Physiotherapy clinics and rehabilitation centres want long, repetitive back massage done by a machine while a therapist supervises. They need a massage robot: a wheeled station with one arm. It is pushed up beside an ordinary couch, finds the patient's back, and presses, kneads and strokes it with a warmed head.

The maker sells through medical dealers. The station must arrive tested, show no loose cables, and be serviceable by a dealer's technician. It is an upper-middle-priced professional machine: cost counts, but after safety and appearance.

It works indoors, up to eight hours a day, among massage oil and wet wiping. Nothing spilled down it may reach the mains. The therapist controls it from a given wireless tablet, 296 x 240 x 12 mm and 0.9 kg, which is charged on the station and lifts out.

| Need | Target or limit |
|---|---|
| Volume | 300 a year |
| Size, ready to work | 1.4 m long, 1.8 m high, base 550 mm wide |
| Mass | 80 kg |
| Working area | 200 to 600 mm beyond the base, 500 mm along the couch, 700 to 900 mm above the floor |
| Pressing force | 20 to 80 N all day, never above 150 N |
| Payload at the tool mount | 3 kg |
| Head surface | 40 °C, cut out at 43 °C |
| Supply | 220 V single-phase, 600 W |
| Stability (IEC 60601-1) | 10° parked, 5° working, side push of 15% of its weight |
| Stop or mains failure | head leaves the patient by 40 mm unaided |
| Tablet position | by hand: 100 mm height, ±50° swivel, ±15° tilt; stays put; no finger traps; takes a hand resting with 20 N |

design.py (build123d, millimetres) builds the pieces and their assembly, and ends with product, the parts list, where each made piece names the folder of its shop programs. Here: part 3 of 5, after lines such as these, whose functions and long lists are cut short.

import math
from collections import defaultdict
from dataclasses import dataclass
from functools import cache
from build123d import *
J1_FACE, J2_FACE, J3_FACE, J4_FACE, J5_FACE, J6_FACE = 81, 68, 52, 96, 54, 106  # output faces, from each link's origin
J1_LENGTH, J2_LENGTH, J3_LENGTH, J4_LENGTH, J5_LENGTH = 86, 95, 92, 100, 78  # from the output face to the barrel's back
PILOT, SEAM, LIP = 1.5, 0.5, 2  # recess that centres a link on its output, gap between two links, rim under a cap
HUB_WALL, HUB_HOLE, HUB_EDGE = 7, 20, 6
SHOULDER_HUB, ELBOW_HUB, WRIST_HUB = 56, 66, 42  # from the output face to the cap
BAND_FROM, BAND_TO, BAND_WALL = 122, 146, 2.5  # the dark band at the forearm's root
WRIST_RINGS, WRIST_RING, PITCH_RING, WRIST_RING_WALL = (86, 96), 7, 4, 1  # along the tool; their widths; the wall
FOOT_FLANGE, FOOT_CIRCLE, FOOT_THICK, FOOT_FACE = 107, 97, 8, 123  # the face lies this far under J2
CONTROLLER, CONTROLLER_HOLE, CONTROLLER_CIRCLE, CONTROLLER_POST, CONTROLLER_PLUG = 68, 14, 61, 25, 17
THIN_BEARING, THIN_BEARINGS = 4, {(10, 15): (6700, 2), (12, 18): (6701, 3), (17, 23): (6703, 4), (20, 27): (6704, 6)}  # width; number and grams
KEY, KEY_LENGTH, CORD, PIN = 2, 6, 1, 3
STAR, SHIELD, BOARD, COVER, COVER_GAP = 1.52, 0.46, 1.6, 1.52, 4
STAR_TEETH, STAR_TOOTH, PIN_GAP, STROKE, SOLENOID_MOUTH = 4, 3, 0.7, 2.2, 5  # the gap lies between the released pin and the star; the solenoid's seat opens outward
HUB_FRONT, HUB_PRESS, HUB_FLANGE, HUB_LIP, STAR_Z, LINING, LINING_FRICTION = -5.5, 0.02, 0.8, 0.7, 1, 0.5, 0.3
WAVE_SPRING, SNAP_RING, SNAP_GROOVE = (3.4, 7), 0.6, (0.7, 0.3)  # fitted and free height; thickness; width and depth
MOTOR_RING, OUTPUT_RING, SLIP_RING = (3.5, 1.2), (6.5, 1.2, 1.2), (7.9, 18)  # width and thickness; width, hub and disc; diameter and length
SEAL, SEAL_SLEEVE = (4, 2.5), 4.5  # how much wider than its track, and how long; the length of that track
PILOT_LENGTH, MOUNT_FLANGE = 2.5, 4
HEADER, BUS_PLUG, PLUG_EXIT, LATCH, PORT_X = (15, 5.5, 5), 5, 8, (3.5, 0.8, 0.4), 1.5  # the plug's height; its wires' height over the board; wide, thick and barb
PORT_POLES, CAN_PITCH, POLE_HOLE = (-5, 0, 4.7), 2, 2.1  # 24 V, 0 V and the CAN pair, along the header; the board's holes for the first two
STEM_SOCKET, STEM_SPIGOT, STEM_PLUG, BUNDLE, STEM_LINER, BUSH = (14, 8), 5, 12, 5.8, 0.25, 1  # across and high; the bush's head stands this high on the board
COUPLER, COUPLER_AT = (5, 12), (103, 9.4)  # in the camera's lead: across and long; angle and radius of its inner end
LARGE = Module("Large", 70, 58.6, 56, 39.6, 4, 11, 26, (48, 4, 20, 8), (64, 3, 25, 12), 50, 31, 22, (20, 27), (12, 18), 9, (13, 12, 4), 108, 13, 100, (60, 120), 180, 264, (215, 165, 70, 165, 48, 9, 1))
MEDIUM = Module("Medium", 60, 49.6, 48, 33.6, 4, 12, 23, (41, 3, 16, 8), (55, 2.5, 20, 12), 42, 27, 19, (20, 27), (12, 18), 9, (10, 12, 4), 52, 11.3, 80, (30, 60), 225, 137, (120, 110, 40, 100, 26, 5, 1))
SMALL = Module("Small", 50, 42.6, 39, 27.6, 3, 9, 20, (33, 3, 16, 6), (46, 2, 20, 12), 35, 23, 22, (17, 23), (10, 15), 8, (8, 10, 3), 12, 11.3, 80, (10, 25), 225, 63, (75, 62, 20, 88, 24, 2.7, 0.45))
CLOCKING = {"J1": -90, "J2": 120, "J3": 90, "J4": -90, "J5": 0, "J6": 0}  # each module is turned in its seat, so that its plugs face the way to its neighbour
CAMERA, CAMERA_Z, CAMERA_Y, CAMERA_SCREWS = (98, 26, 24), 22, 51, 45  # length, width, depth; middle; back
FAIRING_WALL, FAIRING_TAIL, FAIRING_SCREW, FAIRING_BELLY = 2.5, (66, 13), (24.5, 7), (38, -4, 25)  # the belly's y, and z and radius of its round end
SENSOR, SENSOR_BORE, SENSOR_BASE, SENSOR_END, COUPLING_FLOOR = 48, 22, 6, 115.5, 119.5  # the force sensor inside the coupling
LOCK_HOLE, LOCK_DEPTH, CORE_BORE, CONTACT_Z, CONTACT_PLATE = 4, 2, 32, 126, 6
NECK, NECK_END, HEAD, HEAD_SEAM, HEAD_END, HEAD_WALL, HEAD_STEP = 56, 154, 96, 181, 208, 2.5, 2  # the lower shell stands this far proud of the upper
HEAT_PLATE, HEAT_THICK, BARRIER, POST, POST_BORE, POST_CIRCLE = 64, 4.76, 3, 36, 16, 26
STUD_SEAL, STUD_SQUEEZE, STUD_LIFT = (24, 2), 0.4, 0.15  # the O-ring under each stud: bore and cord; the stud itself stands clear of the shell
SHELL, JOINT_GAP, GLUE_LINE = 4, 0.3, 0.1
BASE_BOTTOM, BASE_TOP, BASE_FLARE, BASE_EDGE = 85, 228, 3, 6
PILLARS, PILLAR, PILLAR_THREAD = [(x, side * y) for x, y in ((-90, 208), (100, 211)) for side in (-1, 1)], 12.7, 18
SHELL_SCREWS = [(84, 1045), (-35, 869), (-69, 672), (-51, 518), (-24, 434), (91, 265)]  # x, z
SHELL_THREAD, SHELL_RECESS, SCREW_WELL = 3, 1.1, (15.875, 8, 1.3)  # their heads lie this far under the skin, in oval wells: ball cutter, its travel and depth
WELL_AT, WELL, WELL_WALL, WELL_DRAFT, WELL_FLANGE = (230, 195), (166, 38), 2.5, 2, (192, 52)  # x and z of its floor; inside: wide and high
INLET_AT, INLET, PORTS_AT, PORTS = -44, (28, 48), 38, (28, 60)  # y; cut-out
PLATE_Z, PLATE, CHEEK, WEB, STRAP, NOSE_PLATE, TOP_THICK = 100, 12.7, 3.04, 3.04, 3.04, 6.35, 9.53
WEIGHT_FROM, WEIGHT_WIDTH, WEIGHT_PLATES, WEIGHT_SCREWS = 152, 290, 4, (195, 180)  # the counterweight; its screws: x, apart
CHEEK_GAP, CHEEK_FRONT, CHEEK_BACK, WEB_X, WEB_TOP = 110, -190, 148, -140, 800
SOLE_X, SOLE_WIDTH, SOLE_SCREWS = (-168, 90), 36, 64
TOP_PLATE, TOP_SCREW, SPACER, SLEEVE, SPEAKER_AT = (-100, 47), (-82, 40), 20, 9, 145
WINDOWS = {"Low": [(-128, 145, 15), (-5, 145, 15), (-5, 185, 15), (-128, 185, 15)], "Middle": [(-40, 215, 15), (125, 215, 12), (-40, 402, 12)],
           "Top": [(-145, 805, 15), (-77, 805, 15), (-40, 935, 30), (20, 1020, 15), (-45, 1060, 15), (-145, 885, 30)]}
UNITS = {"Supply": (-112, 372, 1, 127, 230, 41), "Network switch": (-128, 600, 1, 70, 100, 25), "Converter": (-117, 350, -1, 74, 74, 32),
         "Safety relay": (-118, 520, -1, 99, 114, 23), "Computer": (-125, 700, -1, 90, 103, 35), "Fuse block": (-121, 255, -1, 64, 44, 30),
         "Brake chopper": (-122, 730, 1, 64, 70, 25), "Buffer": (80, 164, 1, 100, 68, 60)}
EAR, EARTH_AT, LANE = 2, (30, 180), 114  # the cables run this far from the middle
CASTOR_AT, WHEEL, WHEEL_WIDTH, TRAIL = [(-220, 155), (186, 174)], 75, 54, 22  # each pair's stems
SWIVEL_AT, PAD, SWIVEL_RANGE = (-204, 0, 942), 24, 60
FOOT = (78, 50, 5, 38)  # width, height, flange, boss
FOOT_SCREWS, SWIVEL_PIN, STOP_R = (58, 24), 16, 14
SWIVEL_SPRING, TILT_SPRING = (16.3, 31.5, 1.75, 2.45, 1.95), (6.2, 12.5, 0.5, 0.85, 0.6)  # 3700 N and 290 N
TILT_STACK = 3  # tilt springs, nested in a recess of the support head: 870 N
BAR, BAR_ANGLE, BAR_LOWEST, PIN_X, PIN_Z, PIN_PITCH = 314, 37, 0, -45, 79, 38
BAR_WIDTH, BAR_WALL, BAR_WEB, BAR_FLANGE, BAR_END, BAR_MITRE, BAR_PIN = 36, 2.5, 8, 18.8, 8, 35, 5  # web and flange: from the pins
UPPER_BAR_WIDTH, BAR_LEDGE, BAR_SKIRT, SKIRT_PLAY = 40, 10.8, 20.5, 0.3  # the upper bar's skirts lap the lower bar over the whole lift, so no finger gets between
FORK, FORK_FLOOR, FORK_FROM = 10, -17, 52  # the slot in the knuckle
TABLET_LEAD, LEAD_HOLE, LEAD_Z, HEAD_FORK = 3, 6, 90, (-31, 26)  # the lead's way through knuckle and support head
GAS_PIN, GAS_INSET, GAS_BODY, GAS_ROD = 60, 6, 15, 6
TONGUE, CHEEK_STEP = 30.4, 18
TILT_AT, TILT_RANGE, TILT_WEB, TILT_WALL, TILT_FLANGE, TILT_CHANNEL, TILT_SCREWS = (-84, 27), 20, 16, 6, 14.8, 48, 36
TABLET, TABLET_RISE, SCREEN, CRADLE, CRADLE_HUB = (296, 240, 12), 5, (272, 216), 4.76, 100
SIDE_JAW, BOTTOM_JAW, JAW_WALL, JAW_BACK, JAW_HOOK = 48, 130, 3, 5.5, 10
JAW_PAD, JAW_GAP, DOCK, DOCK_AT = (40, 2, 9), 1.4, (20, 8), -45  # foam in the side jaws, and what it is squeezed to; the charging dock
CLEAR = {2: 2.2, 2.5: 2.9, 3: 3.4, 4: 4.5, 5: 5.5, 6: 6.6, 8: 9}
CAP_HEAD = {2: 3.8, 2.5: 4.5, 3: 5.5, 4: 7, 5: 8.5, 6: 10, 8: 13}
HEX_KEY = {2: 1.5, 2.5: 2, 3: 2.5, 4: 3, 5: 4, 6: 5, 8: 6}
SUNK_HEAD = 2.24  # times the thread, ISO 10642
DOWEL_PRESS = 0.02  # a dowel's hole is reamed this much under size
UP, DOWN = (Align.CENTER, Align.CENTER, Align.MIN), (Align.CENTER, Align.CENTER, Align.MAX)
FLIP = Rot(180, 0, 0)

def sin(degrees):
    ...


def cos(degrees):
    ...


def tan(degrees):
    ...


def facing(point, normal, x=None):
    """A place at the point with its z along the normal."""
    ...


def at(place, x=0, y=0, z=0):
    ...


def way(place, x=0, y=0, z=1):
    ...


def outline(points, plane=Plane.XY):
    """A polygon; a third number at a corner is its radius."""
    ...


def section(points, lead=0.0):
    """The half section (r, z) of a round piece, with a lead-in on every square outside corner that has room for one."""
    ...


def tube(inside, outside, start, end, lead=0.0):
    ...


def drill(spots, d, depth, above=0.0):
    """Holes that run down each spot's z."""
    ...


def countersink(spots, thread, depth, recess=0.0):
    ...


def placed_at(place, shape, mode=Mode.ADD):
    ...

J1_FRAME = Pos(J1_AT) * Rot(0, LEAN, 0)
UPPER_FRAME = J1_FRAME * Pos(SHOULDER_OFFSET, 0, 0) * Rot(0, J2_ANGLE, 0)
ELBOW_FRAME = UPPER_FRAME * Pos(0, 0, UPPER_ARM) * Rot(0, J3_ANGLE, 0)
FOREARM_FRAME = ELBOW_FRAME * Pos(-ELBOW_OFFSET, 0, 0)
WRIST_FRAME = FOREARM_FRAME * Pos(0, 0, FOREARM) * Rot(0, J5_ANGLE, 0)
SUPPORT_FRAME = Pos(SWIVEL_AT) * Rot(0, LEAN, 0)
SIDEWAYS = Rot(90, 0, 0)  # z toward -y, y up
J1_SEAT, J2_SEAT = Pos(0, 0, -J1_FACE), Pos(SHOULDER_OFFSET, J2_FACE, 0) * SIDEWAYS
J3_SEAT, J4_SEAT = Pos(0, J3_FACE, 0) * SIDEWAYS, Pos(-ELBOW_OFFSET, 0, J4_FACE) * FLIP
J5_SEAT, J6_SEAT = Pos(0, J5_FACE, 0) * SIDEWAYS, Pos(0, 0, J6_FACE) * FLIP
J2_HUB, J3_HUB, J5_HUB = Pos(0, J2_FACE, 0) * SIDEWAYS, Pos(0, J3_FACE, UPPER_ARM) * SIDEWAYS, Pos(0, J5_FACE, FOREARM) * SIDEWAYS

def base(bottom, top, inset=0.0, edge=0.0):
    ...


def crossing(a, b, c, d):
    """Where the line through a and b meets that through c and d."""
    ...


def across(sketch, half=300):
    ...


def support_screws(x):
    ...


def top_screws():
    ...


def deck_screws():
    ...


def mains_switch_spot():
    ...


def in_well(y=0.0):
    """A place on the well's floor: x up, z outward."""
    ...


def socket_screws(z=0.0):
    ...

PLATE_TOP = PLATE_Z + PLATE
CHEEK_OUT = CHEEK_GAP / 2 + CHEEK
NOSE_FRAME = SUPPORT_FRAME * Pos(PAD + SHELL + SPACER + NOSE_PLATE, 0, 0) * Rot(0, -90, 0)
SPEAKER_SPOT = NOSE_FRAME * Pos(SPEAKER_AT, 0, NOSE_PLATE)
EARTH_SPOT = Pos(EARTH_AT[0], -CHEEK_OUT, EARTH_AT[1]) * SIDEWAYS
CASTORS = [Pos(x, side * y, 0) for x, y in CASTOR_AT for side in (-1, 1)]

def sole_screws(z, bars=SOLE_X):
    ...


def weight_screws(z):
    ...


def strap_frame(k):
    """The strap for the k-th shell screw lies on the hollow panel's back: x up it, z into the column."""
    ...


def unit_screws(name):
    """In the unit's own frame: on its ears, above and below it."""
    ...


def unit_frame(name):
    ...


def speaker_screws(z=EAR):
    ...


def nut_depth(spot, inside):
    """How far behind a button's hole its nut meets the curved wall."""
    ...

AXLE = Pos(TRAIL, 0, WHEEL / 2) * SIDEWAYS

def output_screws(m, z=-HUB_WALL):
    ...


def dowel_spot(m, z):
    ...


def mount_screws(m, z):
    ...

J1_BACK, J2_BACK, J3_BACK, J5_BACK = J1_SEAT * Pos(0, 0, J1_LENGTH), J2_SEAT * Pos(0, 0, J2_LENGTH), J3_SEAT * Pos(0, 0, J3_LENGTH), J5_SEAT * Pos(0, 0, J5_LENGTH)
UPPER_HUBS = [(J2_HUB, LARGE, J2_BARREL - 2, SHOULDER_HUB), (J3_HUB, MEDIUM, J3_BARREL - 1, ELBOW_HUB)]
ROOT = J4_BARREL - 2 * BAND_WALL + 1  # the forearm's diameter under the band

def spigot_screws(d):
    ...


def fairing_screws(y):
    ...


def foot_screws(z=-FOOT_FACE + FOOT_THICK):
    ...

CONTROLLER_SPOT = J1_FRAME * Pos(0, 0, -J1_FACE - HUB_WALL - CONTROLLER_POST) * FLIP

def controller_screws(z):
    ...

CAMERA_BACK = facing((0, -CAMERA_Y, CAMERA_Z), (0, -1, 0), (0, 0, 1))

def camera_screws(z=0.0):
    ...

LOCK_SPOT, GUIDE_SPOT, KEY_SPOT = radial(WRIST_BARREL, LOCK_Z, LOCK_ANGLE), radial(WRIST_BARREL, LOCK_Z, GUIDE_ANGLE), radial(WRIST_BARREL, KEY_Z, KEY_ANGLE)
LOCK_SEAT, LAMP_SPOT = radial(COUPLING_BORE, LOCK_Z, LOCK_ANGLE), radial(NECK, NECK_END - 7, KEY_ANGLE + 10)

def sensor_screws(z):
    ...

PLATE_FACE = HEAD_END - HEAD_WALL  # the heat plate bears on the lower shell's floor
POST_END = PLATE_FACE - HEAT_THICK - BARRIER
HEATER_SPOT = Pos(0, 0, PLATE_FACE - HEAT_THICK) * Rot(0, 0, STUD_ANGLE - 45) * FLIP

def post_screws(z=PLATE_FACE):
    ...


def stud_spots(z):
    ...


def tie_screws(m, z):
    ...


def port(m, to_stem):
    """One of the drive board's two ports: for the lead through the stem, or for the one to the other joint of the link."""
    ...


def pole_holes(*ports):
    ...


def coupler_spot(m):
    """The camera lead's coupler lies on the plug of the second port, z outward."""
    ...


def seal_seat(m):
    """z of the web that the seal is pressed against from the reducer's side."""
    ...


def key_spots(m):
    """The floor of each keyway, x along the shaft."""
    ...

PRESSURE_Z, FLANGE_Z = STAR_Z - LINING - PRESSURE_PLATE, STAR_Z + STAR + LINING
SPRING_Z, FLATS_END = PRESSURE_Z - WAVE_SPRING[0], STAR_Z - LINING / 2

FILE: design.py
def make_star_wheel(m):
    """The brake's pin drops between its teeth when the power fails. It slips between its linings, so the pin stops only the star, and a hand can force the joint."""
    with BuildPart() as star:
        with BuildSketch():
            Circle(m.clutch / 2 + 0.3)
            with PolarLocations(0, STAR_TEETH, 180 / STAR_TEETH):
                RectangleRounded(m.brake + 0.5, STAR_TOOTH, 0.4, align=(Align.MIN, Align.CENTER))
            Circle(m.sleeve / 2 + 0.1, mode=Mode.SUBTRACT)
        extrude(amount=STAR)
    return star.part


def make_brake_lining(m):
    return make_ring(m.sleeve + 0.2, m.clutch, LINING)


def make_wave_spring(m):
    # The room that it fills as fitted
    return make_ring(m.sleeve + 0.4, m.clutch - 0.2, WAVE_SPRING[0])


def make_snap_ring(shaft):
    return make_ring(shaft - 2 * SNAP_GROOVE[1], shaft + 2.6, SNAP_RING)


def make_drive_board(m):
    with BuildPart() as board:
        revolve(tube(m.bore + 1, m.body + 0.3, 0, BOARD))
        drill(tie_screws(m, BOARD), CLEAR[2], BOARD)
        drill(pole_holes(port(m, True), port(m, False)), POLE_HOLE, BOARD)
    return board.part


def make_module_cover(m):
    with BuildPart() as cover:
        with BuildSketch():
            Circle(m.body / 2 + 0.15)
            Circle(max(m.stator / 2 - 2, m.port + HEADER[1]), mode=Mode.SUBTRACT)
        extrude(amount=COVER)
        drill(tie_screws(m, COVER), CLEAR[2], COVER)
    return cover.part


def roller_track(m, r):
    middle = (m.ring + m.gear - 3.4) / 2
    return [(r + 0.15, middle - 1.2), (r + 1, middle), (r + 0.15, middle + 1.2)]


def make_reducer_ring(m):
    """The fixed part: outer ring of the crossed-roller bearing, and the hat-shaped flexspline."""
    r, cup, brim = m.output / 2 + 0.1, m.spline / 2, m.gear - 3.4
    with BuildPart() as ring:
        revolve(section([(r + 0.15, m.ring), (m.d / 2 - 0.02, m.ring), (m.d / 2 - 0.02, m.gear), (cup, m.gear), (cup, brim + 0.6), (cup - 0.8, brim + 0.6), (cup - 0.8, m.nose), (cup - 0.2, m.nose), (cup - 0.2, brim),
                         (r + 0.15, brim), *roller_track(m, r)[::-1]]))
        drill(mount_screws(m, m.ring), CLEAR[m.mount_screws[1]], m.gear - m.ring)
    return ring.part


def make_reducer_output(m):
    """The circular spline, with the bearing's inner ring and its rollers."""
    r, back = m.output / 2, m.gear - 3.9
    with BuildPart() as ring:
        revolve(section([(m.spline / 2, m.flange), (r + 0.15, m.flange), *roller_track(m, r), (r + 0.15, back), (m.spline / 2, back)]))
        drill(output_screws(m, m.flange), m.output_screws[1], 11)
        drill(dowel_spot(m, m.flange), PIN + 0.05, 5)
    return ring.part


def hub_keyway(m):
    with Locations((m.shaft[0] / 2, 0, 0)):
        Box(KEY, KEY, 200, mode=Mode.SUBTRACT)


def make_wave_generator(m):
    """Keyed, and shut in between the seal's sleeve and a ring in the shaft."""
    bore, r, front, back, floor = m.shaft[0] / 2, m.spline / 2 - 0.9, m.nose + 0.5, m.front_bearing - SEAL_SLEEVE, m.generator + SNAP_GROOVE[0]
    with BuildPart() as cam:
        revolve(section([(bore, floor), (bore + 2, floor), (bore + 2, front), (r, front), (r, front + 6), (r - 2, front + 6), (r - 2, back), (bore, back)], 0.3))
        hub_keyway(m)
    return cam.part


def make_stator(m):
    inside, outside = m.rotor / 2 + 0.5, m.stator / 2
    with BuildPart() as stator:
        revolve(tube(2 * inside, m.stator, m.motor + 3, m.motor + m.stack - 3))
        with BuildSketch(Plane.XY.offset(m.motor)):
            with PolarLocations((inside + outside) / 2 - 0.4, 12):
                RectangleRounded(outside - inside - 2.2, 0.44 * inside, 1)  # the windings
        extrude(amount=m.stack)
    return stator.part


def make_rotor(m):
    with BuildPart() as rotor:
        revolve(tube(m.shaft[0] + 0.04, m.rotor, m.motor + 3, m.motor + m.stack - 3))
        with PolarLocations(m.rotor / 2, 14, 180 / 14):
            Box(2, 0.8, 200, mode=Mode.SUBTRACT)  # between the magnets
        hub_keyway(m)
    return rotor.part


def make_ring(inside, outside, width, lead=0.0):
    with BuildPart() as ring:
        revolve(tube(inside, outside, 0, width, lead))
    return ring.part


def make_shaft_seal(m):
    return make_ring(m.sleeve, m.sleeve + SEAL[0] + 0.06, SEAL[1], 0.2)


def make_motor_encoder_ring(m):
    return make_ring(m.clutch, m.clutch + 2 * MOTOR_RING[0], MOTOR_RING[1])


def make_output_encoder_ring(m):
    """Its hub stops on the tail bearing's inner ring, which sets the gap to the sensor."""
    r, (wide, hub, disc) = m.stem[0] / 2, OUTPUT_RING
    with BuildPart() as ring:
        revolve(section([(r, 0), (r + 0.7, 0), (r + 0.7, hub), (r + wide, hub), (r + wide, hub + disc), (r, hub + disc)]))
    return ring.part


def make_slip_ring():
    """Bonded in J6's stem, with which it turns."""
    d, length = SLIP_RING
    with BuildPart() as capsule:
        revolve(section([(0, -length), (d / 2, -length), (d / 2, 0), (2.55, 0), (2.55, -8), (0, -8)], 0.3))
    return capsule.part


def make_slip_ring_shaft():
    """Its collar is bonded in the drive board's hole."""
    board, collar = SMALL.board - SMALL.stem_end, (SMALL.bore + 1 - GLUE_LINE) / 2
    with BuildPart() as shaft:
        revolve(section([(0, -7.9), (2.5, -7.9), (2.5, board), (collar, board), (collar, board + BOARD), (0, board + BOARD)]))
    return shaft.part


def make_bearing_ring(size, outer):
    """One ring of a thin ball bearing; the balls count with the inner one."""
    bore, outside = (d / 2 for d in size)
    r, w = (bore + outside) / 2 - 0.5, THIN_BEARING
    track = lambda gap: [(r + gap, 1.2), (r + 0.8 + gap, w / 2), (r + gap, w - 1.2)]
    with BuildPart() as ring:
        revolve(section([(r + 0.05, 0.2), *track(0.05), (r + 0.05, w - 0.2), (r + 0.9, w - 0.2), (r + 0.9, w), (outside, w), (outside, 0), (r + 0.9, 0), (r + 0.9, 0.2)] if outer else
                        [(r, 0), *track(0), (r, w), (bore, w), (bore, 0)], 0.15))
    return ring.part


def make_o_ring(m):
    with BuildPart() as ring:
        Torus(m.spline / 2 - 0.3 * CORD, CORD / 2)
    return ring.part


def make_solenoid(m):
    d, length, pin = m.solenoid
    with BuildPart() as solenoid:
        Cylinder(d / 2, length, align=DOWN)
        drill([Pos()], pin + 0.1, length - 2)
    return solenoid.part


def make_brake_pin(m):
    """The solenoid's plunger, drawn in under power."""
    _, length, pin = m.solenoid
    with BuildPart() as plunger:
        revolve(tube(0, pin, 2 - length, STAR_Z - PIN_GAP, 0.2))
    return plunger.part


def latch(x, top, catch):
    """A sprung arm at -x that hangs from a plug, with a barb whose back lies under the catch."""
    wide, thick, barb = LATCH
    arm, under = -x - barb - 0.1, catch - 0.05
    corners = [(1 - x, top), (arm - thick, top), (arm - thick, under - 1.5), (arm, under - 1.5), (arm + barb, under - 0.3), (arm + barb, under), (arm, under), (arm, top - 1), (1 - x, top - 1)]
    return across(outline(corners, Plane.XZ), wide / 2)


def make_bus_header():
    """Keyed by its two cut corners. Its pins and its plug's contacts are left out"""
    length, width, high = HEADER
    with BuildPart() as header:
        with BuildSketch() as plan:
            Rectangle(length, width)
            chamfer(plan.vertices().group_by(Axis.X)[-1], 1)
        extrude(amount=high)
        with Locations((-length / 2, 0, high)):
            Box(2 * LATCH[2], LATCH[0], 1, align=DOWN)
        with Locations((0, 0, high)):
            Box(length - 3, width - 1.6, high - 1, align=DOWN, mode=Mode.SUBTRACT)
    return header.part


def make_bus_plug():
    length, width, high = HEADER
    with BuildPart() as plug:
        with Locations((0, 0, high)):
            Box(length, width, BUS_PLUG, align=UP)
            Box(length - 3.2, width - 1.8, high - 1.2, align=DOWN)
        add(latch(length / 2, high + BUS_PLUG, high - 1))
    return plug.part

def make_stem_socket(m):
    """The end of a module's own lead, z outward. Its spigot is bonded in the output flange, and grips the wires."""
    (d, high), spigot = STEM_SOCKET, (m.bore - GLUE_LINE) / 2
    with BuildPart() as socket:
        revolve(section([(0, -STEM_SPIGOT), (spigot, -STEM_SPIGOT), (spigot, 0), (d / 2, 0), (d / 2, high - 1), (d / 2 + LATCH[2], high - 1), (d / 2 + LATCH[2], high),
                         (d / 2 - 1.5, high), (d / 2 - 1.5, 2), (0, 2)], 0.2))
    return socket.part


def make_stem_plug():
    """The end of a link's harness. Its contacts and the key that clocks it are left out"""
    d, high = STEM_SOCKET
    with BuildPart() as plug:
        revolve(section([(0, 2.2), (d / 2 - 1.6, 2.2), (d / 2 - 1.6, high), (d / 2, high), (d / 2, high + STEM_PLUG - 4), (BUNDLE / 2 + 1, high + STEM_PLUG), (0, high + STEM_PLUG)], 0.3))
        for turn in (0, 180):
            placed_at(Rot(0, 0, turn), latch(d / 2, high + 7, high - 1))
    return plug.part


def make_stem_liner(m):
    """Keeps the wires off the stem's wall as it turns."""
    d = m.bore - 0.1
    return make_ring(d - 2 * STEM_LINER, d, m.board - STEM_SPIGOT - 2)


def make_lead_bush(m):
    """Grips the wires where they pass the drive board, so that their twist ends here and not at the plug."""
    r, hole = (m.bore + 1 - GLUE_LINE) / 2, BUNDLE / 2
    with BuildPart() as bush:
        revolve(section([(hole, -1.1), (r - 0.2, -1.1), (r + 0.5, -0.1), (r, -0.1), (r, BOARD), (r + 0.8, BOARD), (r + 0.8, BOARD + BUSH, 0.5), (hole, BOARD + BUSH)]))
    return bush.part


def make_camera_coupler():
    """Both halves, in their self-adhesive clip"""
    d, length = COUPLER
    with BuildPart() as coupler:
        revolve(tube(0, d, 0, length, 0.5))
        with Locations((0, 0, 0.5)):
            Box(d / 2, d, 5, align=(Align.MIN, Align.CENTER, Align.MIN))
    return coupler.part


CONTROLLER_PORT = Pos(0, CONTROLLER_PLUG, BOARD) * Rot(0, 0, 180)


def controller_plugs():
    """24 V from the safety relay, Ethernet, and the stop circuit."""
    return [Pos(x, y, BOARD) for x, y in ((-22, 8), (-8, -22), (-23, -8))]


def make_controller():
    with BuildPart() as board:
        revolve(tube(CONTROLLER_HOLE, CONTROLLER, 0, BOARD))
        drill([FLIP * spot for spot in controller_screws(-BOARD)], 3.2, BOARD)
        drill(pole_holes(CONTROLLER_PORT), POLE_HOLE, BOARD)
    return board.part


def make_board_post():
    with BuildPart() as post:
        with BuildSketch():
            RegularPolygon(2.5, 6, major_radius=False)
        extrude(amount=CONTROLLER_POST)
        Cylinder(1.5, 5, align=DOWN)
        drill([Pos(0, 0, CONTROLLER_POST)], 3, 8)
    return post.part


# ================================================================ tablet support
KNUCKLE_Z = FOOT[1] / 2 + 1  # over the thrust washer
BAR_HIGHEST = math.degrees(math.acos((BAR_FLANGE + BAR_LEDGE) / PIN_PITCH))  # the two bars meet, under the skirts
LOWER_BAR = SUPPORT_FRAME * facing((PIN_X, 0, PIN_Z), (sin(BAR_ANGLE), 0, cos(BAR_ANGLE)), (-cos(BAR_ANGLE), 0, sin(BAR_ANGLE)))
HEAD_FRAME = SUPPORT_FRAME * Pos(PIN_X - BAR * cos(BAR_ANGLE), 0, PIN_Z + BAR * sin(BAR_ANGLE))
UPPER_BAR = facing(at(HEAD_FRAME, 0, 0, PIN_PITCH), -way(LOWER_BAR), -way(LOWER_BAR, 1, 0, 0))
TILT_PIN = HEAD_FRAME * Pos(TILT_AT[0], TONGUE / 2 + BAR_WALL - BAR_WIDTH / 2, TILT_AT[1])  # the spring presses one cheek onto the head
CRADLE_FRAME = TILT_PIN * facing((-TILT_WEB, 0, 0), (-1, 0, 0), (0, -1, 0))
TABLET_SPOT = CRADLE_FRAME * Pos(0, TABLET_RISE, CRADLE)
GAS_ENDS = [at(bar, GAS_PIN, 0, GAS_INSET) for bar in (LOWER_BAR, UPPER_BAR)]
GAS_LENGTH, GAS_FRAME = (GAS_ENDS[1] - GAS_ENDS[0]).length, facing(GAS_ENDS[0], GAS_ENDS[1] - GAS_ENDS[0], (0, 1, 0))
STOP_PIN, STOP_SLOT, STOP_DEPTH, KNUCKLE_THREAD = 4, 5, 4, 20


def foot_section():
    wide, _, flange, boss = FOOT
    with BuildSketch() as sketch:
        add(outline([(0, -boss / 2), (PAD - flange, -boss / 2, 4), (PAD - flange, -wide / 2, 1), (PAD, -wide / 2, 1), (PAD, wide / 2, 1), (PAD - flange, wide / 2, 1), (PAD - flange, boss / 2, 4), (0, boss / 2)]))
        Circle(boss / 2)
    return sketch.sketch


def make_support_foot():
    with BuildPart() as foot:
        extrude(foot_section(), FOOT[1] / 2, both=True)
        drill([Pos(0, 0, FOOT[1] / 2)], SWIVEL_PIN, FOOT[1])
        drill([Pos(STOP_R, 0, FOOT[1] / 2)], STOP_PIN - DOWEL_PRESS, 8)
        countersink([SUPPORT_FRAME.inverse() * spot for spot in support_screws(PAD - FOOT[2])], 5, FOOT[2])
    return foot.part


SWIVEL_HEAD = -FOOT[1] / 2 - 2 * SWIVEL_SPRING[-1] - 5


def make_disc_spring(inside, outside, thick, free, fitted):
    """As it is squeezed in its place."""
    a, b = inside / 2, outside / 2
    with BuildPart() as spring:
        revolve(section([(a, 0), (a + 1, 0), (b - 1, fitted - thick), (b, fitted - thick), (b, fitted), (b - 1, fitted), (a + 1, thick), (a, thick)]))
    return spring.part


def make_swivel_pin():
    r = SWIVEL_PIN / 2 - 0.03
    with BuildPart() as pin:
        revolve(section([(4.5, SWIVEL_HEAD + 4.46), (8.96, SWIVEL_HEAD), (17, SWIVEL_HEAD), (17, SWIVEL_HEAD + 5), (r, SWIVEL_HEAD + 5), (r, KNUCKLE_Z), (4.5, KNUCKLE_Z)], 0.4))
    return pin.part


def tongue(reach):
    """The end that both bars turn on, about the lower pin. Its square edge stops the bar when that lies level."""
    slope, square = BAR_HIGHEST, BAR_WEB - BAR_WALL
    top = lambda x: (x, PIN_PITCH + BAR_PIN / cos(slope) - x * tan(slope))
    return [top(reach), (*top(-BAR_PIN), BAR_PIN), (-BAR_PIN, -square, 5.2)]


def knuckle_side():
    back = BAR_WIDTH / 2
    points = [(x + PIN_X, z + PIN_Z, *r) for x, z, *r in tongue(back - PIN_X)]
    step = PIN_X + CHEEK_STEP
    return outline([(back, KNUCKLE_Z), *points, (step, points[-1][1], 4.2), (step, KNUCKLE_Z + 26, 8), (-back, KNUCKLE_Z + 8, 8), (-back, KNUCKLE_Z)], Plane.XZ)


def knuckle_plan():
    with BuildSketch() as sketch:
        Circle(BAR_WIDTH / 2)
        Rectangle(2 * BAR_WIDTH, BAR_WIDTH, align=(Align.MAX, Align.CENTER))
    return sketch.sketch


STOP_SWEEP = SWIVEL_RANGE - math.degrees((STOP_SLOT - STOP_PIN) / 2 / STOP_R)


def stop_slot():
    with BuildSketch(Plane.XY.offset(KNUCKLE_Z)) as sketch:
        with BuildLine():
            arc = CenterArc((0, 0), STOP_R, -STOP_SWEEP, 2 * STOP_SWEEP)
        SlotArc(arc, STOP_SLOT)
    return sketch.sketch


def make_support_knuckle():
    with BuildPart() as knuckle:
        extrude(knuckle_side(), BAR_WIDTH / 2, both=True)
        extrude(knuckle_plan(), 150, mode=Mode.INTERSECT)
        with Locations(*[(PIN_X + CHEEK_STEP, side * (TONGUE / 2 + 5), 0) for side in (-1, 1)]):
            Box(50, 10, 150, align=(Align.MAX, Align.CENTER, Align.MIN), mode=Mode.SUBTRACT)
        extrude(stop_slot(), STOP_DEPTH, dir=(0, 0, 1), mode=Mode.SUBTRACT)
        with BuildSketch(Plane.YZ.offset(FORK_FLOOR)):
            SlotCenterPoint((0, FORK_FROM + 50), (0, FORK_FROM), FORK)
        extrude(amount=-50, mode=Mode.SUBTRACT)
        drill([Pos(FORK_FLOOR, 0, LEAD_Z) * Rot(0, -90, 0)], LEAD_HOLE, 30)
        drill([Pos(0, 0, KNUCKLE_Z) * FLIP], 8, KNUCKLE_THREAD)
        drill([Pos(PIN_X, -BAR_WIDTH / 2, PIN_Z + k * PIN_PITCH) * SIDEWAYS for k in (0, 1)], BAR_PIN - DOWEL_PRESS, BAR_WIDTH)
    return knuckle.part


def support_head_side():
    """Its two slanted flats stop the cradle's tilt."""
    points = [(-x, PIN_PITCH - z, *r) for x, z, *r in tongue(CHEEK_STEP + 3)]
    (x, z), top = TILT_AT, points[-1][1]
    tip = x - (TILT_WEB - TILT_WALL) / cos(TILT_RANGE)
    back = tip + (top - z) * tan(TILT_RANGE)
    low = 2 * z - top
    return outline([(*crossing(points[0], points[1][:2], (0, low), (1, low)), 8), *points[1:], (back, top, 1), (tip, z, 16), (back, low, 1)], Plane.XZ)


def make_support_head():
    with BuildPart() as head:
        extrude(support_head_side(), TONGUE / 2, both=True)
        with BuildSketch(Plane.XY.offset(HEAD_FORK[1])):
            SlotCenterPoint((0, 0), (HEAD_FORK[0], 0), FORK)
        extrude(amount=-50, mode=Mode.SUBTRACT)
        drill([Pos(0, -TONGUE / 2, k * PIN_PITCH) * SIDEWAYS for k in (0, 1)], BAR_PIN - DOWEL_PRESS, TONGUE)
        drill([Pos(TILT_AT[0], -TONGUE / 2, TILT_AT[1]) * SIDEWAYS], 6.1, TONGUE)
        drill([Pos(TILT_AT[0], -TONGUE / 2, TILT_AT[1]) * SIDEWAYS], TILT_SPRING[1] + 0.2, (TILT_STACK - 1) * TILT_SPRING[2])  # for the tilt springs
    return head.part


def channel_section(web=BAR_WALL, flange=BAR_FLANGE):
    """The lower bar's extrusion, in y and z about its pins; the tilt bracket's has a thicker web."""
    out, inside, floor = BAR_WIDTH / 2, BAR_WIDTH / 2 - BAR_WALL, web - BAR_WEB
    return outline([(-out, flange), (-out, -BAR_WEB, 2), (out, -BAR_WEB, 2), (out, flange), (inside, flange), (inside, floor), (-inside, floor), (-inside, flange)], Plane.YZ)


def skirted_section():
    """The upper bar's extrusion."""
    out, skirt, inside = UPPER_BAR_WIDTH / 2, BAR_WIDTH / 2 + SKIRT_PLAY, BAR_WIDTH / 2 - BAR_WALL
    half = [(out, -BAR_WEB, 2), (out, BAR_SKIRT), (skirt, BAR_SKIRT), (skirt, BAR_LEDGE), (inside, BAR_LEDGE), (inside, BAR_WALL - BAR_WEB)]
    return outline(half + [(-y, *more) for y, *more in half[::-1]], Plane.YZ)


def bar_holes(width):
    """For the two end pins, and for the gas spring's."""
    return [Pos(x, -width / 2, z) * SIDEWAYS for x, z in ((0, 0), (BAR, 0), (GAS_PIN, GAS_INSET))]


def support_bar(profile, width):
    with BuildPart() as bar:
        extrude(profile.moved(Pos(-30, 0, 0)), BAR + 60)
        for x, end in ((-BAR_END, 1), (BAR + BAR_END, -1)):
            split(bisect_by=Plane((x, 0, 0), z_dir=(end, 0, -tan(BAR_MITRE))))
        drill(bar_holes(width)[:2], BAR_PIN + 0.1, width)
        drill(bar_holes(width)[2:], BAR_PIN - DOWEL_PRESS, width)
    return bar.part


def make_support_bar():
    return support_bar(channel_section(), BAR_WIDTH)


def make_upper_support_bar():
    return support_bar(skirted_section(), UPPER_BAR_WIDTH)


TILT_BRACKET = CRADLE_FRAME * facing((0, 0, -BAR_WEB), (0, 0, -1), (0, 1, 0))


def tilt_screws():
    return [Pos(0, side * TILT_SCREWS / 2, CRADLE) for side in (-1, 1)]


TILT_HOLE = Pos(0, -BAR_WIDTH / 2, TILT_WEB - BAR_WEB) * SIDEWAYS


def make_tilt_bracket():
    with BuildPart() as bracket:
        extrude(channel_section(TILT_WALL, TILT_FLANGE), TILT_CHANNEL / 2, both=True)
        drill([TILT_HOLE], 6.1, BAR_WIDTH)
        drill([TILT_BRACKET.inverse() * CRADLE_FRAME * spot for spot in tilt_screws()], 4, CRADLE + TILT_WALL)
    return bracket.part


def make_gas_end(cylinder):
    # The two halves of the gas spring; each eye is drawn as one with the two spacer bushes beside it
    body = GAS_LENGTH - 52
    with BuildPart() as half:
        Cylinder(5, TONGUE + 0.2, rotation=(0, 90, 0))
        if cylinder:
            revolve(section([(0, 0), (4, 0), (4, 12), (GAS_BODY / 2, 12), (GAS_BODY / 2, body), (GAS_ROD / 2 + 0.05, body), (GAS_ROD / 2 + 0.05, 40), (0, 40)]))
        else:
            Cylinder(GAS_ROD / 2, 110, align=UP)
        Cylinder(BAR_PIN / 2 + 0.05, BAR_WIDTH, rotation=(0, 90, 0), mode=Mode.SUBTRACT)
    return half.part


# Each jaw: its place on the tablet's edge (x along it, y outward) and its length.
JAWS = [(Pos(-TABLET[0] / 2, TABLET_RISE) * Rot(0, 0, 90), SIDE_JAW), (Pos(TABLET[0] / 2, TABLET_RISE) * Rot(0, 0, -90), SIDE_JAW),
        (Pos(0, TABLET_RISE - TABLET[1] / 2 + JAW_GAP) * Rot(0, 0, 180), BOTTOM_JAW)]


def jaw_screws(length):
    return [Pos(side * (length / 2 - 11), -11, -JAW_BACK) * FLIP for side in (-1, 1)]


def make_cradle():
    wide, arm, leg, bottom, top = TABLET[0] / 2, SIDE_JAW / 2, BOTTOM_JAW / 2, JAW_GAP - TABLET[1] / 2, CRADLE_HUB / 2
    half = [(leg, bottom, 3), (leg, bottom + 24, 8), (top, bottom + 40, 20), (top, -arm, 12), (wide, -arm, 3), (wide, arm, 3), (top, arm, 12), (top, top, 10)]
    with BuildPart() as cradle:
        extrude(outline([(x, y + TABLET_RISE, r) for x, y, r in half + [(-x, y, r) for x, y, r in half[::-1]]]), CRADLE)
        drill([Pos(0, DOCK_AT, CRADLE)], DOCK[0], CRADLE)
        drill([place * spot for place, length in JAWS for spot in jaw_screws(length)], 4, JAW_BACK + CRADLE)
        countersink(tilt_screws(), 4, CRADLE)
    return cradle.part


def jaw_section():
    front, out = CRADLE + TABLET[2] + 0.3, JAW_WALL + JAW_GAP
    return outline([(-20, 0), (-20, -JAW_BACK, 1), (out, -JAW_BACK, 3), (out, front + JAW_WALL, 3), (-JAW_HOOK, front + JAW_WALL, 1), (-JAW_HOOK, front, 1), (JAW_GAP, front), (JAW_GAP, 0)], Plane.YZ)


def make_jaw(length):
    with BuildPart() as jaw:
        extrude(jaw_section(), length / 2, both=True)
        drill(jaw_screws(length), CLEAR[4], JAW_BACK)
    return jaw.part


def make_jaw_pad():
    """At its free thickness: the tablet squeezes it."""
    with BuildPart() as pad:
        Box(*JAW_PAD, align=(Align.CENTER, Align.MAX, Align.CENTER))
    return pad.part


def make_dock():
    """Its two sprung pins, drawn pushed in, charge the tablet through the contacts on its back."""
    r, deep = (DOCK[0] - GLUE_LINE) / 2, DOCK[1]
    with BuildPart() as dock:
        revolve(section([(0, -deep), (r + 2, -deep), (r + 2, 0), (r, 0), (r, CRADLE - 0.5), (0, CRADLE - 0.5)], 0.5))
        with GridLocations(8, 0, 2, 1):
            Cylinder(1, CRADLE, align=UP)
    return dock.part


def make_tablet():
    """It slides down between the side jaws' pads, stands in the bottom jaw, and lifts out."""
    with BuildPart() as tablet:
        with BuildSketch():
            RectangleRounded(*TABLET[:2], 10)
        extrude(amount=TABLET[2])
        fillet(tablet.edges().filter_by(Plane.XY), 1.5)
        with Locations((0, 0, TABLET[2])):
            Box(SCREEN[0] + 2.2, SCREEN[1] + 2.2, 2, align=DOWN, mode=Mode.SUBTRACT)
    return tablet.part


def make_display():
    with BuildPart() as glass:
        Box(*SCREEN, 1.2, align=UP)
    return glass.part


# ================================================================ standard parts
def make_screw(standard, d, length):
    """ISO 4762 cap, ISO 7380 button or ISO 10642 countersunk."""
    r, tip = d / 2, 0.12 * d
    head, top, key = {"ISO4762": ([(r, 0), (CAP_HEAD[d] / 2, 0), (CAP_HEAD[d] / 2, 0.9 * d), (0.45 * CAP_HEAD[d], d)], d, HEX_KEY[d]),
                      "ISO7380": ([(r, 0), (0.95 * d - 0.45 * (d == 6), 0), (0.95 * d - 0.45 * (d == 6), 0.08 * d), (0.72 * d, 0.38 * d), (0.39 * d, 0.55 * d)], 0.55 * d, 0.65 * d),
                      "ISO10642": ([(r, r - SUNK_HEAD * r), (SUNK_HEAD * r, 0)], 0, 0.62 * d)}[standard]
    with BuildPart() as screw:
        revolve(section([(0, -length), (r - tip, -length), (r, tip - length), *head, (0, top)]))
        with BuildSketch(Plane.XY.offset(top)):
            RegularPolygon(key / 2, 6, major_radius=False)
        extrude(amount=-0.55 * d if standard == "ISO4762" else -0.4 * d, mode=Mode.SUBTRACT)
    return screw.part


def make_dowel(d, length):
    with BuildPart() as dowel:
        revolve(tube(0, d, 0, length, d / 10))
    return dowel.part


def make_nut(d, flats, high):
    with BuildPart() as nut:
        with BuildSketch():
            RegularPolygon(flats / 2, 6, major_radius=False)
            Circle(d / 2, mode=Mode.SUBTRACT)
        extrude(amount=high)
    return nut.part


def make_lock_nut():
    with BuildPart() as nut:
        with BuildSketch():
            RegularPolygon(5, 6, major_radius=False)
        extrude(amount=5.2)
        Cylinder(4.6, 7, align=UP)
        Hole(3)
    return nut.part


# ================================================================ copies, joins and the order of assembly
SPOTS, BODIES, JOINS, JOINTS, COUPLES, DRIVES = defaultdict(list), defaultdict(list), [], [], [], []
X, Y, Z = Vector(1, 0, 0), Vector(0, 1, 0), Vector(0, 0, 1)
SCREW_NAMES = {"ISO4762": "Cap screw", "ISO7380": "Button screw", "ISO10642": "Sunk screw"}
STANDARD = {}


def xyz(vector):
    return [round(c, 5) for c in vector]


def put(kind, body, *places, **joins):
    """Places copies of a piece on a body and names them; glue=, press= and the like join them to other copies."""
    names = [f"{kind}-{len(SPOTS[kind]) + k + 1}" for k in range(len(places))]
    SPOTS[kind] += places
    BODIES[body] += names
    JOINS.extend([name, other, how] for how, others in joins.items() for other in others for name in names)
    return names


def copies(kind, piece):
    return [place * piece for place in SPOTS[kind]]


def step(names, side=None, travel=0, **more):
    return {"put": names, **({"from": xyz(side), "travel": travel} if travel else {}), **more}


def group(name, steps, side=None, travel=0, **more):
    """What is built on the bench and then goes on as one."""
    return [{"group": name, "steps": steps}, step([f"@{name}"], side, travel, **more)]


def screws(standard, d, length, body, spots, frame=Pos(), travel=0, out=None):
    """One step for each direction; those deep in the cart come in from one side (out) first. Screws in the arm, head and tablet support get thread-locker."""
    kind, sides = f"{SCREW_NAMES[standard]} M{d}x{length}", defaultdict(list)
    STANDARD[kind] = {"bought": f"{standard} M{d}x{length}"}
    for spot in spots:
        sides[tuple(xyz(way(frame * spot)))] += put(kind, body, frame * spot)
    return [step(names, path=[xyz(Vector(side) * travel), xyz(out)]) if out else step(names, side, travel or length + 12) for side, names in sides.items()]


def dowel(d, length, body, place, into, side=-1, hardened=False):
    kind = f"Dowel {d}x{length}"
    STANDARD[kind] = bought(f"hardened dowel pin ISO 8734, {d} x {length}", "steel", "steel", 1.2) if hardened else {"bought": f"ISO2338 {d}x{length}"}
    return step(put(kind, body, place, press=into), way(place) * side, length + 10)


def hinge(name, on, moves, point, axis, limits=None, **more):
    JOINTS.append({"name": name, "type": "hinge", "on": on, "moves": moves, "at": xyz(point), "axis": xyz(axis), **({"range": limits} if limits else {}), **more})


def bearing(size, place, outer, inner, seat):
    """It goes onto its shaft first, by the inner ring; then the thin outer ring slides into its seat, and is bonded."""
    kind = f"Bearing {size[0]}x{size[1]}"
    return put(f"{kind} outer", outer, place, glue=seat), put(f"{kind} inner", inner, place)


def slip_clutch(joint, m, seat, shaft, axis):
    """The star wheel between two linings, one bonded on the hub's flange and one on the pressure plate, which a wave spring presses."""
    rotor, rear = f"{joint} rotor", way(seat)
    part = lambda kind, z, **joins: put(f"{kind} {m.shaft[0]}", rotor, seat * Pos(0, 0, m.wall + z), **joins)
    own = lambda kind, body, z: put(f"{m.name} {kind}", body, seat * Pos(0, 0, m.wall + z))
    hub, star, plate = part("Brake hub", 0, press=shaft), own("star wheel", f"{joint} star", STAR_Z), part("Pressure plate", PRESSURE_Z)
    back, front = part("Brake lining", STAR_Z + STAR, glue=hub), part("Brake lining", STAR_Z - LINING, glue=plate)
    hinge(f"{joint} slip", rotor, f"{joint} star", seat.position, axis, holds_by=front + star)
    return group(f"{joint} clutch", [step(hub), step(back, -rear, 15), step(star, -rear, 15), *group(f"{joint} plate", [step(plate), step(front, rear, 10)], -rear, 15),
                                     step(own("wave spring", rotor, SPRING_Z), -rear, 15), step(part("Snap ring", SPRING_Z - SNAP_RING), in_place="opened"),
                                     step(part("Motor encoder ring", FLANGE_Z + HUB_FLANGE, glue=hub), rear, 15)], rear, 25)


# Each module: the link that houses it, its size, its place there, the body on its output, and its output face as that has turned it.
ARM = {"J1": ("shoulder", LARGE, J1_FRAME * J1_SEAT, "cart", J1_FRAME * J1_SEAT), "J2": ("shoulder", LARGE, J1_FRAME * J2_SEAT, "upper arm", UPPER_FRAME * J2_HUB),
       "J3": ("elbow", MEDIUM, ELBOW_FRAME * J3_SEAT, "upper arm", UPPER_FRAME * J3_HUB), "J4": ("elbow", MEDIUM, ELBOW_FRAME * J4_SEAT, "forearm", ELBOW_FRAME * J4_SEAT),
       "J5": ("wrist", SMALL, WRIST_FRAME * J5_SEAT, "forearm", FOREARM_FRAME * J5_HUB), "J6": ("wrist", SMALL, WRIST_FRAME * J6_SEAT, "tool", WRIST_FRAME * J6_SEAT)}
SOCKETS = {}


def module(joint):
    housing, m, seat, output, hub = ARM[joint]
    return housing, m, seat * Rot(0, 0, CLOCKING[joint]), output, hub


def bus_plug(body, place, header):
    return step(put("Bus plug", body, place, snap=header), way(place), 20)


def link_plug(joint):
    """The plug of the lead between a link's two modules; in J1 and J3 it carries the coupler of the camera's lead."""
    housing, m, seat, *_ = module(joint)
    plug = bus_plug(housing, seat * port(m, False), SOCKETS[joint, "board"])
    return [plug, *([step(put("Camera coupler", housing, seat * coupler_spot(m), glue=plug["put"]), way(seat), 20)] if joint in ("J1", "J3") else [])]


def stem_plug(joint):
    """A link's own harness is plugged on the module's output face, once the link is screwed on."""
    *_, output, hub = module(joint)
    return step(put("Stem plug", output, hub * FLIP, snap=SOCKETS[joint, "stem"]), -way(hub), 30)


def joint_module(joint, blind=False):
    """One joint from its parts, with its own lead through the stem, and the screws that hold it in its link. A blind one has no cap, and goes in with both plugs latched."""
    housing, m, seat, output, hub = module(joint)
    rotor, rear, front = f"{joint} rotor", way(seat), -way(seat)
    on = lambda z: seat * Pos(0, 0, z)
    part = lambda kind, body, z=0, **joins: put(f"{m.name} {kind}", body, (hub if body == output else seat) * Pos(0, 0, z), **joins)
    key = lambda k, **joins: step(put("Key", rotor, seat * key_spots(m)[k], **joins), way(seat, 1, 0, 0), 12)
    parent, child, axis, limits = AXES[joint]
    hinge(joint, parent, child, seat.position, axis, limits)
    hinge(rotor, housing, rotor, seat.position, axis)

    case, lid = part("front housing", housing), part("rear housing", housing)
    front_outer, front_inner = bearing(m.shaft, on(m.front_bearing), housing, rotor, case)
    rear_outer, rear_inner = bearing(m.shaft, on(m.rear_bearing), housing, rotor, lid)
    shaft = part("motor shaft", rotor, press=front_inner + rear_inner)
    nose_outer, nose_inner = bearing(m.stem, on(m.nose), rotor, output, shaft)
    tail_outer, tail_inner = bearing(m.stem, on(m.tail - THIN_BEARING), rotor, output, shaft)
    flange, board = part("output flange", output, press=nose_inner, glue=tail_inner), part("drive board", housing, m.board)
    stator, magnets = part("stator", housing, glue=case), part("rotor", rotor, glue=shaft)
    ring, spline, cam = part("reducer ring", housing), part("reducer output", output), part("wave generator", rotor)
    brake = seat * Pos(m.brake, 0, m.wall)
    solenoid = put(f"{m.name} brake solenoid", housing, brake, glue=lid) + put(f"{m.name} brake pin", f"{joint} brake", brake)
    stem_header, SOCKETS[joint, "board"] = (put("Bus header", housing, seat * port(m, to_stem), solder=board) for to_stem in (True, False))
    if output == "tool":
        lead = [step(put("Slip ring", output, on(m.stem_end), glue=flange) + put("Slip ring shaft", housing, on(m.stem_end), glue=board), rear, 30)]
    else:
        SOCKETS[joint, "stem"] = put(f"Stem socket {m.bore}", output, hub * FLIP, glue=flange)
        lead = [step(part("stem liner", output, STEM_SPIGOT, glue=flange), front, m.board), step(SOCKETS[joint, "stem"], front, 20),
                step(put(f"Lead bush {m.bore}", housing, on(m.board), snap=board), rear, 15), bus_plug(housing, seat * port(m, True), stem_header)]
    steps = [
        step(case),
        step(put(f"Shaft seal {m.sleeve}", housing, on(seal_seat(m) - SEAL[1]), press=case), front, 20),
        step(stator, rear, 50),
        *group(f"{joint} shaft", [step(shaft), step(front_outer + front_inner, front, 35), step(put(f"Seal sleeve {m.shaft[0]}", rotor, on(m.front_bearing - SEAL_SLEEVE), glue=shaft), front, 35),
                                  key(1), step(magnets, rear, 60), step(part("rotor spacer", rotor, m.motor + m.stack - 3, glue=shaft), rear, 40), step(rear_outer + rear_inner, rear, 30)], rear, 80),
        *group(f"{joint} rear", [step(lid), step(part("shield", housing, m.rear_bearing - SHIELD, glue=lid), front, 15),
                                 step(part("lead liner", housing, glue=lid), front, 15), step(solenoid, rear, 25)], rear, 40),
        *slip_clutch(joint, m, seat, shaft, axis),
        key(0),
        step(part("O-ring", housing, m.gear - PILOT_LENGTH / 2), front, 30),
        step(ring + spline + cam, front, 40),
        step(put(f"Generator ring {m.shaft[0]}", rotor, on(m.generator)), in_place="opened"),
        *group(f"{joint} output", [step(flange), step(nose_outer + nose_inner, rear, 90), step(part("O-ring", output, m.flange + PILOT_LENGTH / 2), rear, 90),
                                   dowel(PIN, 10, output, hub * dowel_spot(m, 7)[0], flange, 1)], front, 100),
        step(tail_outer + tail_inner, rear, 20),
        step(put(f"Output encoder ring {m.stem[0]}", output, on(m.tail), glue=flange), rear, 15),
        *group(f"{joint} board", [step(board), step(stem_header + SOCKETS[joint, "board"], rear, 15)], rear, 15),
        step(put("Board spacer", housing, *[seat * spot for spot in tie_screws(m, m.board + BOARD)]), rear, 15),
        step(part("module cover", housing, m.cover), rear, 15),
        *screws("ISO4762", 2, m.tie, housing, tie_screws(m, m.cover + COVER), seat),
        *lead, *(link_plug(joint) if blind else [])]

    JOINTS.append({"name": f"{joint} brake", "type": "slide", "on": housing, "moves": f"{joint} brake", "at": xyz(brake.position), "axis": xyz(rear), "range": [0, STROKE], "holds_by": solenoid})
    COUPLES.append({"follows": rotor, "drive": joint, "ratio": m.ratio if housing == parent else -m.ratio, "between": cam + (spline if housing == parent else ring), "unit": True})
    DRIVES.append({"joint": joint, "by": stator + magnets, "rated": m.torque[0], "peak": m.torque[1], "speed": m.speed, "brake": True})
    return [*group(f"{joint} module", steps, front, 110), *screws("ISO4762", *m.mount_screws[1:3], housing, mount_screws(m, m.ring), seat, 40)]


def on_output(m, hub, body, travel, wall=HUB_WALL):
    return screws("ISO4762", *m.output_screws[1:3], body, output_screws(m, -wall), hub, travel)


def cap(kind, body, place, link):
    return step(put(kind, body, place, snap=link), way(place), 25)


def button(kind, spot, inside):
    body, nut = put(kind, "cart", spot), put("Button nut", "cart", spot * Pos(0, 0, -nut_depth(spot, inside)))
    return [step(body, way(spot), 50), step(nut, -way(spot), 40)]


def chassis():
    steps = [step(put("Base plate", "cart", Pos(0, 0, PLATE_Z)))]
    for k, spot in enumerate(CASTORS, 1):
        stem, fork, wheels = put("Castor stem", "cart", spot), put("Castor fork", f"castor {k}", spot), put("Castor wheels", f"wheel {k}", spot * AXLE)
        hinge(f"castor {k}", "cart", f"castor {k}", at(spot, 0, 0, WHEEL), Z, holds_by=stem + fork)
        hinge(f"wheel {k}", f"castor {k}", f"wheel {k}", (spot * AXLE).position, Y, holds_by=fork + wheels)
        steps.append(step(stem + fork + wheels, -Z, 30))
    shell = put("Base shell", "cart", Pos())
    band = put("Vent band", "cart", Pos(), glue=shell)
    sockets = [step(put("Socket well", "cart", Pos(), glue=shell)), step(put("Mains inlet", "cart", in_well(INLET_AT)) + put("Data ports", "cart", in_well(PORTS_AT)), X, 75),
               *screws("ISO7380", 3, 10, "cart", socket_screws(EAR), travel=45), step(put("Nut M3", "cart", *[spot * FLIP for spot in socket_screws(-WELL_WALL)]), -X, 45)]
    steps += [step(put("Counterweight", "cart", Pos(0, 0, PLATE_TOP + k * PLATE)), Z, 20) for k in range(WEIGHT_PLATES)]
    return [*steps, *screws("ISO4762", 8, 60, "cart", weight_screws(PLATE_TOP + WEIGHT_PLATES * PLATE)), step(put("Pillar", "cart", *[Pos(x, y, PLATE_TOP) for x, y in PILLARS]), Z, 20),
            *screws("ISO4762", 4, 25, "cart", [Pos(x, y, PLATE_Z) * FLIP for x, y in PILLARS]),
            *group("base", [step(shell), step(put("Skirt", "cart", Pos(), glue=shell), Z, 160), step(band, Z, 50), step(put("Vent filter", "cart", Pos(), glue=band), Z, 50),
                            *button("Mains switch", mains_switch_spot(), base(BASE_BOTTOM, BASE_TOP, SHELL)), *group("sockets", sockets, X, 80)], Z, 200),
            *screws("ISO10642", 4, 12, "cart", deck_screws())]


def frame():
    cheeks = [Pos(0, y, 0) * SIDEWAYS for y in (-CHEEK_GAP / 2, CHEEK_OUT)]
    near, far = (put("Cheek", "cart", place) for place in cheeks)
    welded = lambda kind, *places: put(kind, "cart", *places, weld=near + far)
    top, nose_plate = welded("Top plate", J1_FRAME * Pos(0, 0, -FOOT_FACE - TOP_THICK)), welded("Nose plate", NOSE_FRAME)
    steps = [step(near), step(welded("Sole bar", *[Pos(x, 0, PLATE_TOP) for x in SOLE_X]) + welded("Web", Plane.YZ.offset(WEB_X).location) + nose_plate, Y, 30), step(far, Y, 30),
             step(top, way(J1_FRAME), 30), *[step(welded(f"Strap {k + 1}", strap_frame(k)), -way(strap_frame(k)), 60) for k in range(len(SHELL_SCREWS))],
             step(put("Spacer", "cart", *[spot * Pos(0, 0, -SHELL - SPACER) for spot in top_screws()], weld=top), way(J1_FRAME), 30),  # a screw holds each while it is tacked
             step(put("Spacer", "cart", *support_screws(PAD + SHELL + SPACER), weld=nose_plate), way(NOSE_FRAME), 30),
             step(put("Speaker", "cart", SPEAKER_SPOT), way(SPEAKER_SPOT), 30), *screws("ISO4762", 4, 8, "cart", speaker_screws(), SPEAKER_SPOT, 30)]
    steps += [step(put(f"{window} edge guard", "cart", place, glue=cheek), in_place="opened") for window in WINDOWS for place, cheek in zip(cheeks, (near, far))]
    for name in UNITS:
        steps += [step(put(name, "cart", unit_frame(name)), way(unit_frame(name)), 50), *screws("ISO7380", 4, 5, "cart", unit_screws(name), unit_frame(name))]
    steps += [step(put("Earth tag", "cart", EARTH_SPOT), -Y, 15), *screws("ISO4762", 5, 6, "cart", [EARTH_SPOT * Pos(0, 0, 1)])]
    return [*group("frame", steps, Z, 200), *[s for x in SOLE_X for s in screws("ISO4762", 8, 25, "cart", sole_screws(PLATE_TOP + PLATE, [x]), Pos(), 135, X * math.copysign(230, x))]]

def arm_base():
    up, under = way(J1_FRAME), -J1_FACE - HUB_WALL
    link, board = put("Shoulder", "shoulder", J1_FRAME), put("Controller", "cart", CONTROLLER_SPOT)
    header = put("Bus header", "cart", CONTROLLER_SPOT * CONTROLLER_PORT, solder=board)
    return [step(link), *joint_module("J1"), *joint_module("J2"), *link_plug("J1"), *link_plug("J2"),
            cap("J1 cap", "shoulder", J1_FRAME * J1_BACK, link), cap("J2 cap", "shoulder", J1_FRAME * J2_BACK, link),
            step(put("Arm foot", "cart", J1_FRAME), -up, 20), *on_output(LARGE, J1_FRAME * J1_SEAT, "cart", 70), stem_plug("J1"),
            step(put("Board post", "cart", *[J1_FRAME * spot for spot in controller_screws(under)]), -up, 50), *group("controller", [step(board), step(header, -up, 15)], -up, 30),
            *screws("ISO4762", 3, 6, "cart", controller_screws(under - CONTROLLER_POST - BOARD), J1_FRAME, 30), bus_plug("cart", CONTROLLER_SPOT * CONTROLLER_PORT, header)]


def arm_links():
    """Shoulder, elbow and wrist are each wired and closed on the bench. J4 and J6 go in first, and the tails of their leads are plugged under J3's cap and the camera housing.
    Upper arm and forearm each bring their own harness, which is plugged on at both hubs before the hubs' caps go on."""
    upper, elbow, wrist = put("Upper arm", "upper arm", UPPER_FRAME), put("Elbow", "elbow", ELBOW_FRAME), put("Wrist", "wrist", WRIST_FRAME)
    forearm, along, tool = put("Forearm", "forearm", FOREARM_FRAME), way(FOREARM_FRAME), way(WRIST_FRAME)
    j4, j5 = ELBOW_FRAME * J4_SEAT, WRIST_FRAME * J5_SEAT
    housing, camera = put("Camera housing", "wrist", WRIST_FRAME), put("Camera", "wrist", WRIST_FRAME * CAMERA_BACK)
    return [
        step(upper, Y, 40), *on_output(LARGE, UPPER_FRAME * J2_HUB, "upper arm", 80),
        *group("elbow", [step(elbow), *joint_module("J4", blind=True), *joint_module("J3"), *link_plug("J3"), cap("J3 cap", "elbow", ELBOW_FRAME * J3_BACK, elbow),
                         step(put("Forearm socket", "forearm", FOREARM_FRAME), along, 20), *on_output(MEDIUM, j4, "forearm", 60)], -Y, 40),
        *on_output(MEDIUM, UPPER_FRAME * J3_HUB, "upper arm", 85), stem_plug("J2"), stem_plug("J3"),
        *[cap("Arm cap", "upper arm", UPPER_FRAME * place * Pos(0, 0, -length) * FLIP, upper) for place, *_, length in UPPER_HUBS], stem_plug("J4"),
        step(forearm, along, 40), *screws("ISO10642", 4, 10, "forearm", spigot_screws(ROOT - 0.6), FOREARM_FRAME),
        step(put("Forearm band", "forearm", FOREARM_FRAME * Pos(0, 0, BAND_FROM), glue=forearm), in_place="opened"),
        *group("wrist", [step(wrist), *joint_module("J6", blind=True), *joint_module("J5"), *link_plug("J5"),
                         step(put("Pitch ring", "wrist", j5 * Pos(0, 0, PILOT + SEAM), glue=wrist), Y, 20),
                         *[step(put("Wrist ring", "wrist", WRIST_FRAME * Pos(0, 0, z), glue=wrist), tool, 40) for z in WRIST_RINGS],
                         *group("camera", [step(housing), step(camera, -Y, 20), *screws("ISO4762", 3, 6, "wrist", camera_screws(-FAIRING_WALL), WRIST_FRAME, 35),
                                           step(put("Camera window", "wrist", WRIST_FRAME * CAMERA_BACK * Pos(0, 0, CAMERA[2] - 1), glue=camera), -Y, 15)], -Y, 30),
                         *screws("ISO4762", 2.5, 8, "wrist", fairing_screws(J5_LENGTH - J5_FACE + 3), WRIST_FRAME, 60)], -Y, 40),
        *on_output(SMALL, FOREARM_FRAME * J5_HUB, "forearm", 60), stem_plug("J5"), cap("Forearm cap", "forearm", FOREARM_FRAME * J5_HUB * Pos(0, 0, -WRIST_HUB) * FLIP, forearm)]


def head():
    tool, inside = way(WRIST_FRAME), PLATE_FACE - HEAT_THICK
    on_tool = lambda kind, *places, **joins: put(kind, "tool", *[WRIST_FRAME * place for place in places], **joins)
    outward = lambda kind, spot, **joins: step(on_tool(kind, spot, **joins), way(WRIST_FRAME * spot), 25)
    coupling, core, plate = on_tool("Coupling", Pos()), on_tool("Head core", Pos()), on_tool("Heat plate", Pos(0, 0, inside))
    upper = on_tool("Upper head shell", Pos(), glue=core)
    return [
        step(on_tool("Force sensor", Pos()), tool, 20), *on_output(SMALL, WRIST_FRAME * J6_SEAT, "tool", 30, SENSOR_BASE),
        *group("coupling", [step(coupling), outward("Teach key", KEY_SPOT, glue=coupling), step(on_tool("Head socket", Pos(), glue=coupling), tool, 40),
                            *screws("ISO4762", 3, 10, "tool", [GUIDE_SPOT], WRIST_FRAME)], tool, 25),
        *screws("ISO10642", 3, 8, "tool", sensor_screws(COUPLING_FLOOR), WRIST_FRAME, 35),
        *group("head", [step(core), outward("Head lamp", LAMP_SPOT, glue=core), step(on_tool("Contact plate", Pos(0, 0, CONTACT_Z), glue=core), -tool, 30),
                        step(upper, tool, 70), step(on_tool("Heat barrier", Pos(0, 0, POST_END)), tool, 15),
                        *group("heat plate", [step(plate), step(on_tool("Heater", HEATER_SPOT, glue=plate), -tool, 15), *screws("ISO4762", 4, 14, "tool", [spot * FLIP for spot in stud_spots(inside)], WRIST_FRAME)], tool, 30),
                        *screws("ISO10642", 4, 16, "tool", post_screws(), WRIST_FRAME), step(on_tool("Lower head shell", Pos(), glue=upper), tool, 50),
                        step(on_tool("Stud seal", *stud_spots(HEAD_END + (STUD_SEAL[1] - STUD_SQUEEZE) / 2)), tool, 15), step(on_tool("Stud", *stud_spots(HEAD_END)), tool, 25)], tool, 40),
        outward("Lock screw", LOCK_SPOT)]


def arm():
    """Built and tested on the bench; four screws hold it on the cart."""
    back = way(J1_FRAME, 1, 0, 0)
    trim = put("Top trim", "cart", J1_FRAME, glue=["Cowl-1"])  # on foam tape, which peels off to reach the screws under it
    return [*group("arm", [*arm_base(), *arm_links(), *head()], way(J1_FRAME), 80), *screws("ISO4762", 6, 20, "cart", foot_screws(), J1_FRAME, 200),
            step(trim, -back, 130), step(put("Trim filler", "cart", J1_FRAME, glue=trim), back, 60)]


def fasten(spots):
    return screws("ISO10642", SHELL_THREAD, 8, "cart", [spot * Pos(0, 0, -SHELL_RECESS) for spot in spots])
